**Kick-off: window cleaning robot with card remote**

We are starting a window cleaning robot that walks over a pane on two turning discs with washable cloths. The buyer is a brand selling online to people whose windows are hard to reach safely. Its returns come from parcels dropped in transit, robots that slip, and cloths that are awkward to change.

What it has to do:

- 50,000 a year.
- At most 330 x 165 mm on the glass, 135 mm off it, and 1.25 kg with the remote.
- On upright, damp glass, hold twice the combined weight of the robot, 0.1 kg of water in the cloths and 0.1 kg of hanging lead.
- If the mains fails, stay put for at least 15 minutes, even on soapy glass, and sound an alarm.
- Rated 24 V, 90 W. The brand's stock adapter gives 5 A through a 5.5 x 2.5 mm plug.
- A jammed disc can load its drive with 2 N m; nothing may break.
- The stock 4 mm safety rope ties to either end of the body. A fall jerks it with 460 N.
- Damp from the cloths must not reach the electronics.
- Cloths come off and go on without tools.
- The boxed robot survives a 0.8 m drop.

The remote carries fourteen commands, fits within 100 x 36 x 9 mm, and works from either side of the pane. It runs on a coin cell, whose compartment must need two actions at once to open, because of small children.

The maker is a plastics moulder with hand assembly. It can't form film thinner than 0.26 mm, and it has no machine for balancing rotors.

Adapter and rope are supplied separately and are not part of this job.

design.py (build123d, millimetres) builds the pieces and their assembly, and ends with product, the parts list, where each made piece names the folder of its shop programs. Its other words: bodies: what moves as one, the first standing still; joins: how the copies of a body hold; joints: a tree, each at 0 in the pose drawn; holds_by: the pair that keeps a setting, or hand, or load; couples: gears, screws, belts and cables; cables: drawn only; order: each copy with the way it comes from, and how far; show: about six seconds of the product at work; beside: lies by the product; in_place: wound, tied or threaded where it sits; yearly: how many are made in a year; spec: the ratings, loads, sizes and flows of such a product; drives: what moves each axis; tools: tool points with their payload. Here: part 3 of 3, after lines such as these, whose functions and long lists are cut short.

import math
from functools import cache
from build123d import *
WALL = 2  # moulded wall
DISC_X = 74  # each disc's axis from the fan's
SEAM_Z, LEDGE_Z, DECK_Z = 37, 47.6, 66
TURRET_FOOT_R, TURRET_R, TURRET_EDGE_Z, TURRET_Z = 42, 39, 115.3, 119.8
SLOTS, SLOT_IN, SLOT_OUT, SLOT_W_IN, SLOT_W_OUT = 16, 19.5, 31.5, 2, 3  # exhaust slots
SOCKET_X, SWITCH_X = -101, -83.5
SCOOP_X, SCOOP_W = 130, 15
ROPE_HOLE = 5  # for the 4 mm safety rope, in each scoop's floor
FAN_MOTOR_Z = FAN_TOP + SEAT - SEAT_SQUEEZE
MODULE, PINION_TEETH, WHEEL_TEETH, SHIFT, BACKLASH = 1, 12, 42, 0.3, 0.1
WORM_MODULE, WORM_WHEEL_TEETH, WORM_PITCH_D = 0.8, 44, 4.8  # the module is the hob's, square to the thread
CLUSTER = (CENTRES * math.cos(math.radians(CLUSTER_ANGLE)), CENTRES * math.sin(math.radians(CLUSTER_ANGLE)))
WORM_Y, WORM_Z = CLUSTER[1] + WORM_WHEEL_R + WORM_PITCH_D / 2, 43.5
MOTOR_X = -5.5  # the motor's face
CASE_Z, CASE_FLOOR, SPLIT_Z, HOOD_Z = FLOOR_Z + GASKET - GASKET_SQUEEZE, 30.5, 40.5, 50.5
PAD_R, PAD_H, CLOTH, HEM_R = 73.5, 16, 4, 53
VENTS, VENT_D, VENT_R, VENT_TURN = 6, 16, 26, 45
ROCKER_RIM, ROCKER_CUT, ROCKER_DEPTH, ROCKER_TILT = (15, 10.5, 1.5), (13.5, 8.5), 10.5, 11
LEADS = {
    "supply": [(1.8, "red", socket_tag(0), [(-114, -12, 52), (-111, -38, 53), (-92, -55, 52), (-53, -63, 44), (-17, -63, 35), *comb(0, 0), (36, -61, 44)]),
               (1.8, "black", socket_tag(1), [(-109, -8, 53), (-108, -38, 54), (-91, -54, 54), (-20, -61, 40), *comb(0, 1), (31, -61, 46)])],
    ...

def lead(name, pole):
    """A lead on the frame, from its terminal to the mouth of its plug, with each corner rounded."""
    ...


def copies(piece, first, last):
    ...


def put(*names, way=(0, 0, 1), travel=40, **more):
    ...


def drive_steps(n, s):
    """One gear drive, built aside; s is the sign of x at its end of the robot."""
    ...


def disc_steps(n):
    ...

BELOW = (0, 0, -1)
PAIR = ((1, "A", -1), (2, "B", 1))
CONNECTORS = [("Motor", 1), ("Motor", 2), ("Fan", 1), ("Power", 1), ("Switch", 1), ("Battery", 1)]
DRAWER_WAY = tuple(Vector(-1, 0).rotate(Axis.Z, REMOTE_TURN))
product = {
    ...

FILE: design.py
    "bodies": {
        "frame": ["Chassis-1"],
        **{f"disc {end}": [f"{piece}-{n}" for piece in ("Output shaft", "Output wheel", "Shaft clip", "Thrust washer", "Drive disc", "Rotary seal", "Disc washer",
                                                        "Disc screw, thread lock", "Pad ring", "Pad", "Hem elastic", "Drive hub")]
           + [f"Drive hub-{n + 2}"] for n, end, _ in PAIR},
        **{f"cluster {end}": [f"Cluster gear-{n}"] for n, end, _ in PAIR},
        **{f"worm {end}": [f"Drive motor shaft-{n}", f"Coupling-{n}", f"Worm-{n}", *copies("Worm bearing inner ring", 2 * n - 1, 2 * n)] for n, end, _ in PAIR},
        "fan": ["Fan motor shaft-1", "Impeller hub-1", "Impeller-1", "Impeller shroud-1"],
        "rocker": ["Switch rocker-1"],
    },
    "joins": [
        ["Turret disc-1", "Shell-1", "glue"], ["Silver panel-1", "Shell-1", "glue"], ["Light guide-1", "Shell-1", "glue"], ["Power switch-1", "Shell-1", "snap"],
        ["Duct gasket-1", "Duct cover-1", "glue"], ["Inlet gasket-1", "Duct cover-1", "glue"], ["Battery foam-1", "Backup battery-1", "glue"],
        ["Impeller hub-1", "Fan motor shaft-1", "press"], ["Impeller-1", "Impeller hub-1", "overmould"], ["Impeller shroud-1", "Impeller-1", "weld"],
        *[[f"{a}-{n}", f"{b}-{n}", how] for n, _, _ in PAIR for a, b, how in (
            ("Main bush", "Gear case", "press"), ("Gear pin", "Gear case", "press"), ("Top bush", "Gear lid", "press"),
            ("Hem elastic", "Pad", "sew"), ("Output wheel", "Drive hub", "overmould"), ("Pad ring", "Drive disc", "snap"))],
        *[[f"Drive disc-{n}", f"Drive hub-{n + 2}", "overmould"] for n, _, _ in PAIR], ["Cable tie-1", "Fan motor-1", "tie"],
        *[[f"Worm bearing inner ring-{k}", f"Worm-{n}", "glue"] for n, _, _ in PAIR for k in (2 * n - 1, 2 * n)],
        ["Pressure sensor-1", "Main board-1", "solder"], ["Sensor gasket-1", "Pressure sensor-1", "glue"], ["Floor window-1", "Chassis-1", "glue"],
        *[[f"{use} header-{n}", "Main board-1", "solder"] for use, n in CONNECTORS],
        *[[f"{use} plug-{n}", f"{use} header-{n}", "press"] for use, n in CONNECTORS],  # they hold by their own latches and contact springs
        ["Cell drawer-1", "Remote case-1", "snap"], ["Key film-1", "Remote case-1", "glue"], ["Key film-1", "Remote board-1", "glue"],
        ["Remote board-1", "Remote case-1", "glue"],
        ["Minus contact-1", "Remote board-1", "solder"], ["Plus contact-1", "Remote board-1", "solder"], ["Infrared diode-1", "Remote board-1", "solder"],
    ],
    "joints": [
        *[{"name": f"disc {end}", "type": "hinge", "on": "frame", "moves": f"disc {end}", "at": [s * DISC_X, 0, CASE_FLOOR], "axis": [0, 0, 1]} for _, end, s in PAIR],
        *[{"name": f"cluster {end}", "type": "hinge", "on": "frame", "moves": f"cluster {end}", "at": [s * (DISC_X + CLUSTER[0]), s * CLUSTER[1], SPLIT_Z],
           "axis": [0, 0, 1]} for _, end, s in PAIR],
        *[{"name": f"worm {end}", "type": "hinge", "on": "frame", "moves": f"worm {end}", "at": [s * (DISC_X + MOTOR_X), s * WORM_Y, WORM_Z], "axis": [s, 0, 0]}
          for _, end, s in PAIR],
        {"name": "fan", "type": "hinge", "on": "frame", "moves": "fan", "at": [0, 0, FAN_MOTOR_Z], "axis": [0, 0, 1]},
        {"name": "rocker", "type": "hinge", "on": "frame", "moves": "rocker", "at": [SWITCH_X, 0, DECK_Z + ROCKER_RIM[2] / 2], "axis": [0, 1, 0], "range": [0, 2 * ROCKER_TILT],
         "holds_by": ["Switch rocker-1", "Power switch-1"]},
    ],
    "couples": [
        *[{"follows": f"cluster {end}", "drive": f"disc {end}", "ratio": -WHEEL_TEETH / PINION_TEETH, "between": [f"Cluster gear-{n}", f"Output wheel-{n}"]} for n, end, _ in PAIR],
        *[{"follows": f"worm {end}", "drive": f"cluster {end}", "ratio": WORM_WHEEL_TEETH, "between": [f"Worm-{n}", f"Cluster gear-{n}"]} for n, end, _ in PAIR],
    ],
    # Each disc: pad and seal ask 1.05 N m. Through 154:1 at 0.61 efficiency (worm 0.66, spur 0.95, bearings 0.97) that is 0.011 N m at the motor: 0.65 A, 3.2 W in
    #   its 7.6 ohms; its rated 0.012 N m gives 1.1. It wipes at 45 rpm and turns 70 at most; the bridge's limit of 1.18 A gives 2 N m, and a jammed pad is switched off.
    #   Its motor is wound for the pack (14.2 V and 4.3 A at that point), and the controller holds the suction by pulsing it: 59% on the adapter.
    #   On the pack alone the discs stand and it holds 2.4 kPa, which takes 11.9 V; a pack run down to 3.4 V a cell still gives about 12.1.
    #   That is 24 N against sliding, 17 N on a soapy pane, for 17 minutes at 2.8 A with a new pack; the alarm sounds, and the rope is the last resort.
    "drives": [
        *[{"joint": f"disc {end}", "by": [f"Drive motor-{n}", f"Drive motor shaft-{n}"], "rated": 1.1, "peak": 2.0, "speed": 420, "brake": False} for n, end, _ in PAIR],
        {"joint": "fan", "by": ["Fan motor-1", "Fan motor shaft-1"], "rated": 0.02, "peak": 0.033, "speed": 132000, "brake": False},
    ],
    "tools": [{"on": f"Pad-{n}", "at": [s * (DISC_X + HEM_R), 0, 0], "payload_kg": 0.05} for n, _, s in PAIR],  # the water in a damp pad
    # Rails: 24 V 5 A from the outside adapter (socket, supply plug, 6.3 A fuse); 14.8 V from the backup pack (battery plug with thermistor lead, 4 A fuse).
    #   A MOSFET passes the adapter's supply and a diode the pack's. The rocker (switch plug) works a second MOSFET behind them, so it cuts both from all drives.
    #   5 V and 3.3 V, 30 mA and the buzzer's pulses, come from a step-down converter and a regulator on the main board whenever the adapter is in or the rocker is on.
    #   A CN3704 charges the pack at 0.29 A up to 16.8 V, in three and a half hours, and watches its thermistor; it rests while a disc is overloaded.
    # Fan motor: 2.55 A from the adapter, through a low-side MOSFET with shunt, sense amplifier and freewheel diode, three-pole fan plug; its peak of 6.6 A flows only in the ramp, at short pulses.
    # Disc motors: 0.65 A, 1.18 A peak, a DRV8870 bridge each, motor plugs A and B. Only one turns at a time: the adapter gives 3.45 A while it wipes, and 3.77 A while it is jammed.
    # Accelerometer, pressure sensor, two infrared receivers (through the deck and through the floor), lamps and buzzer sit on the main board.
    #   No brakes or encoders; no lead crosses a joint.
    # Remote: 3 V from its coin cell through the two contacts; its stop key halts the discs and leaves the fan running.
    "cables": [lead(name, pole) for name, poles in LEADS.items() for pole, used in enumerate(poles) if used],
    "order": [  # overmoulding is listed as a step; socket and rocker get their leads in the shell, the others beforehand; the battery is plugged in last
        {"put": ["Chassis-1"]}, put("Floor window-1"),
        {"group": "cover", "steps": [{"put": ["Duct cover-1"]}, put("Duct gasket-1", way=BELOW), put("Inlet gasket-1")]},
        put("@cover"), put(*copies("Cover screw", 1, 2)),
        drive_steps(1, -1), put("@drive 1", travel=60), drive_steps(2, 1), put("@drive 2", travel=60), put(*copies("Case screw", 1, 6)),
        {"group": "fan unit", "steps": [
            {"put": ["Fan housing-1"]}, put("Motor seat-1"), put("Fan motor-1", "Fan motor shaft-1"), {"put": ["Cable tie-1"], "in_place": "tied"},
            put(*copies("Fan motor washer", 1, 2), way=BELOW), put(*copies("Fan motor screw, thread lock", 1, 2), way=BELOW),
            {"group": "impeller", "steps": [{"put": ["Impeller hub-1"]}, put("Impeller-1"), put("Impeller shroud-1", way=BELOW)]}, put("@impeller", way=BELOW)]},
        put("@fan unit"), put(*copies("Fan housing screw", 1, 4)),
        put("Backup battery-1"), put("Battery foam-1"),
        {"group": "board", "steps": [{"put": ["Main board-1"]}, put("Pressure sensor-1", *(f"{use} header-{n}" for use, n in CONNECTORS), way=BELOW),
                                     put("Sensor gasket-1", way=BELOW, travel=15)]},
        put("@board"), put(*copies("Board screw", 1, 4)),
        {"group": "shell", "steps": [{"put": ["Shell-1"]}, put("Turret disc-1", "Silver panel-1"), put("Light guide-1", way=BELOW),
                                     put("Power socket-1", "Power socket contacts-1"), put("Power socket nut-1", way=BELOW), put("Power switch-1", "Switch rocker-1")]},
        *[put(f"{use} plug-{n}", way=(0, -1, 0), travel=20) for use, n in CONNECTORS],
        put("@shell", travel=100), put(*copies("Shell screw", 1, 6), way=BELOW),
        *disc_steps(1), *disc_steps(2),
        {"group": "remote", "steps": [
            {"put": ["Remote case-1"]},
            {"group": "card", "steps": [{"put": ["Remote board-1"]}, put("Minus contact-1", "Plus contact-1", "Infrared diode-1", way=BELOW, travel=10)]},
            put("@card", travel=15), put("Key film-1", travel=10),
            {"group": "drawer", "steps": [{"put": ["Cell drawer-1"]}, put("Coin cell-1", travel=10)]}, put("@drawer", way=DRAWER_WAY)]},
        put("@remote", way=(0, -1, 0)),
    ],
    "beside": ["Remote case-1"],
    "show": [
        {"move": {"rocker": 2 * ROCKER_TILT}, "seconds": 0.5},
        {"move": {"fan": 1440}, "seconds": 1, "steady": True},
        {"move": {"fan": 3600, "disc A": 360}, "seconds": 1.5, "steady": True},
        {"move": {"fan": 5760, "disc B": -360}, "seconds": 1.5, "steady": True},
        {"move": {"fan": 7920, "disc A": 720}, "seconds": 1.5, "steady": True},
    ],
    "spec": {"grams": 1020, "size": [295, None, 120], "volts": 24, "watts": 90,  # an estimate: 1 kg for the robot, and the remote; adapter and rope aren't drawn
             "loads": [*[{"joint": f"disc {end}", "newton_metres": 2} for _, end, _ in PAIR],  # a jammed pad; and the jerk of a fall on the rope
                       {"on": "Shell-1", "newtons": 460, "way": [-1, 0, 0], "at": [-SCOOP_X - ROPE_HOLE / 2, 0, LEDGE_Z - WALL]}],
             "flows": [{"of": "air", "in": [s * DISC_X, VENT_R, PAD_H / 2], "out": [SLOT_OUT - 1, 0, TURRET_EDGE_Z], "bore": 1.5} for _, _, s in PAIR]},
}
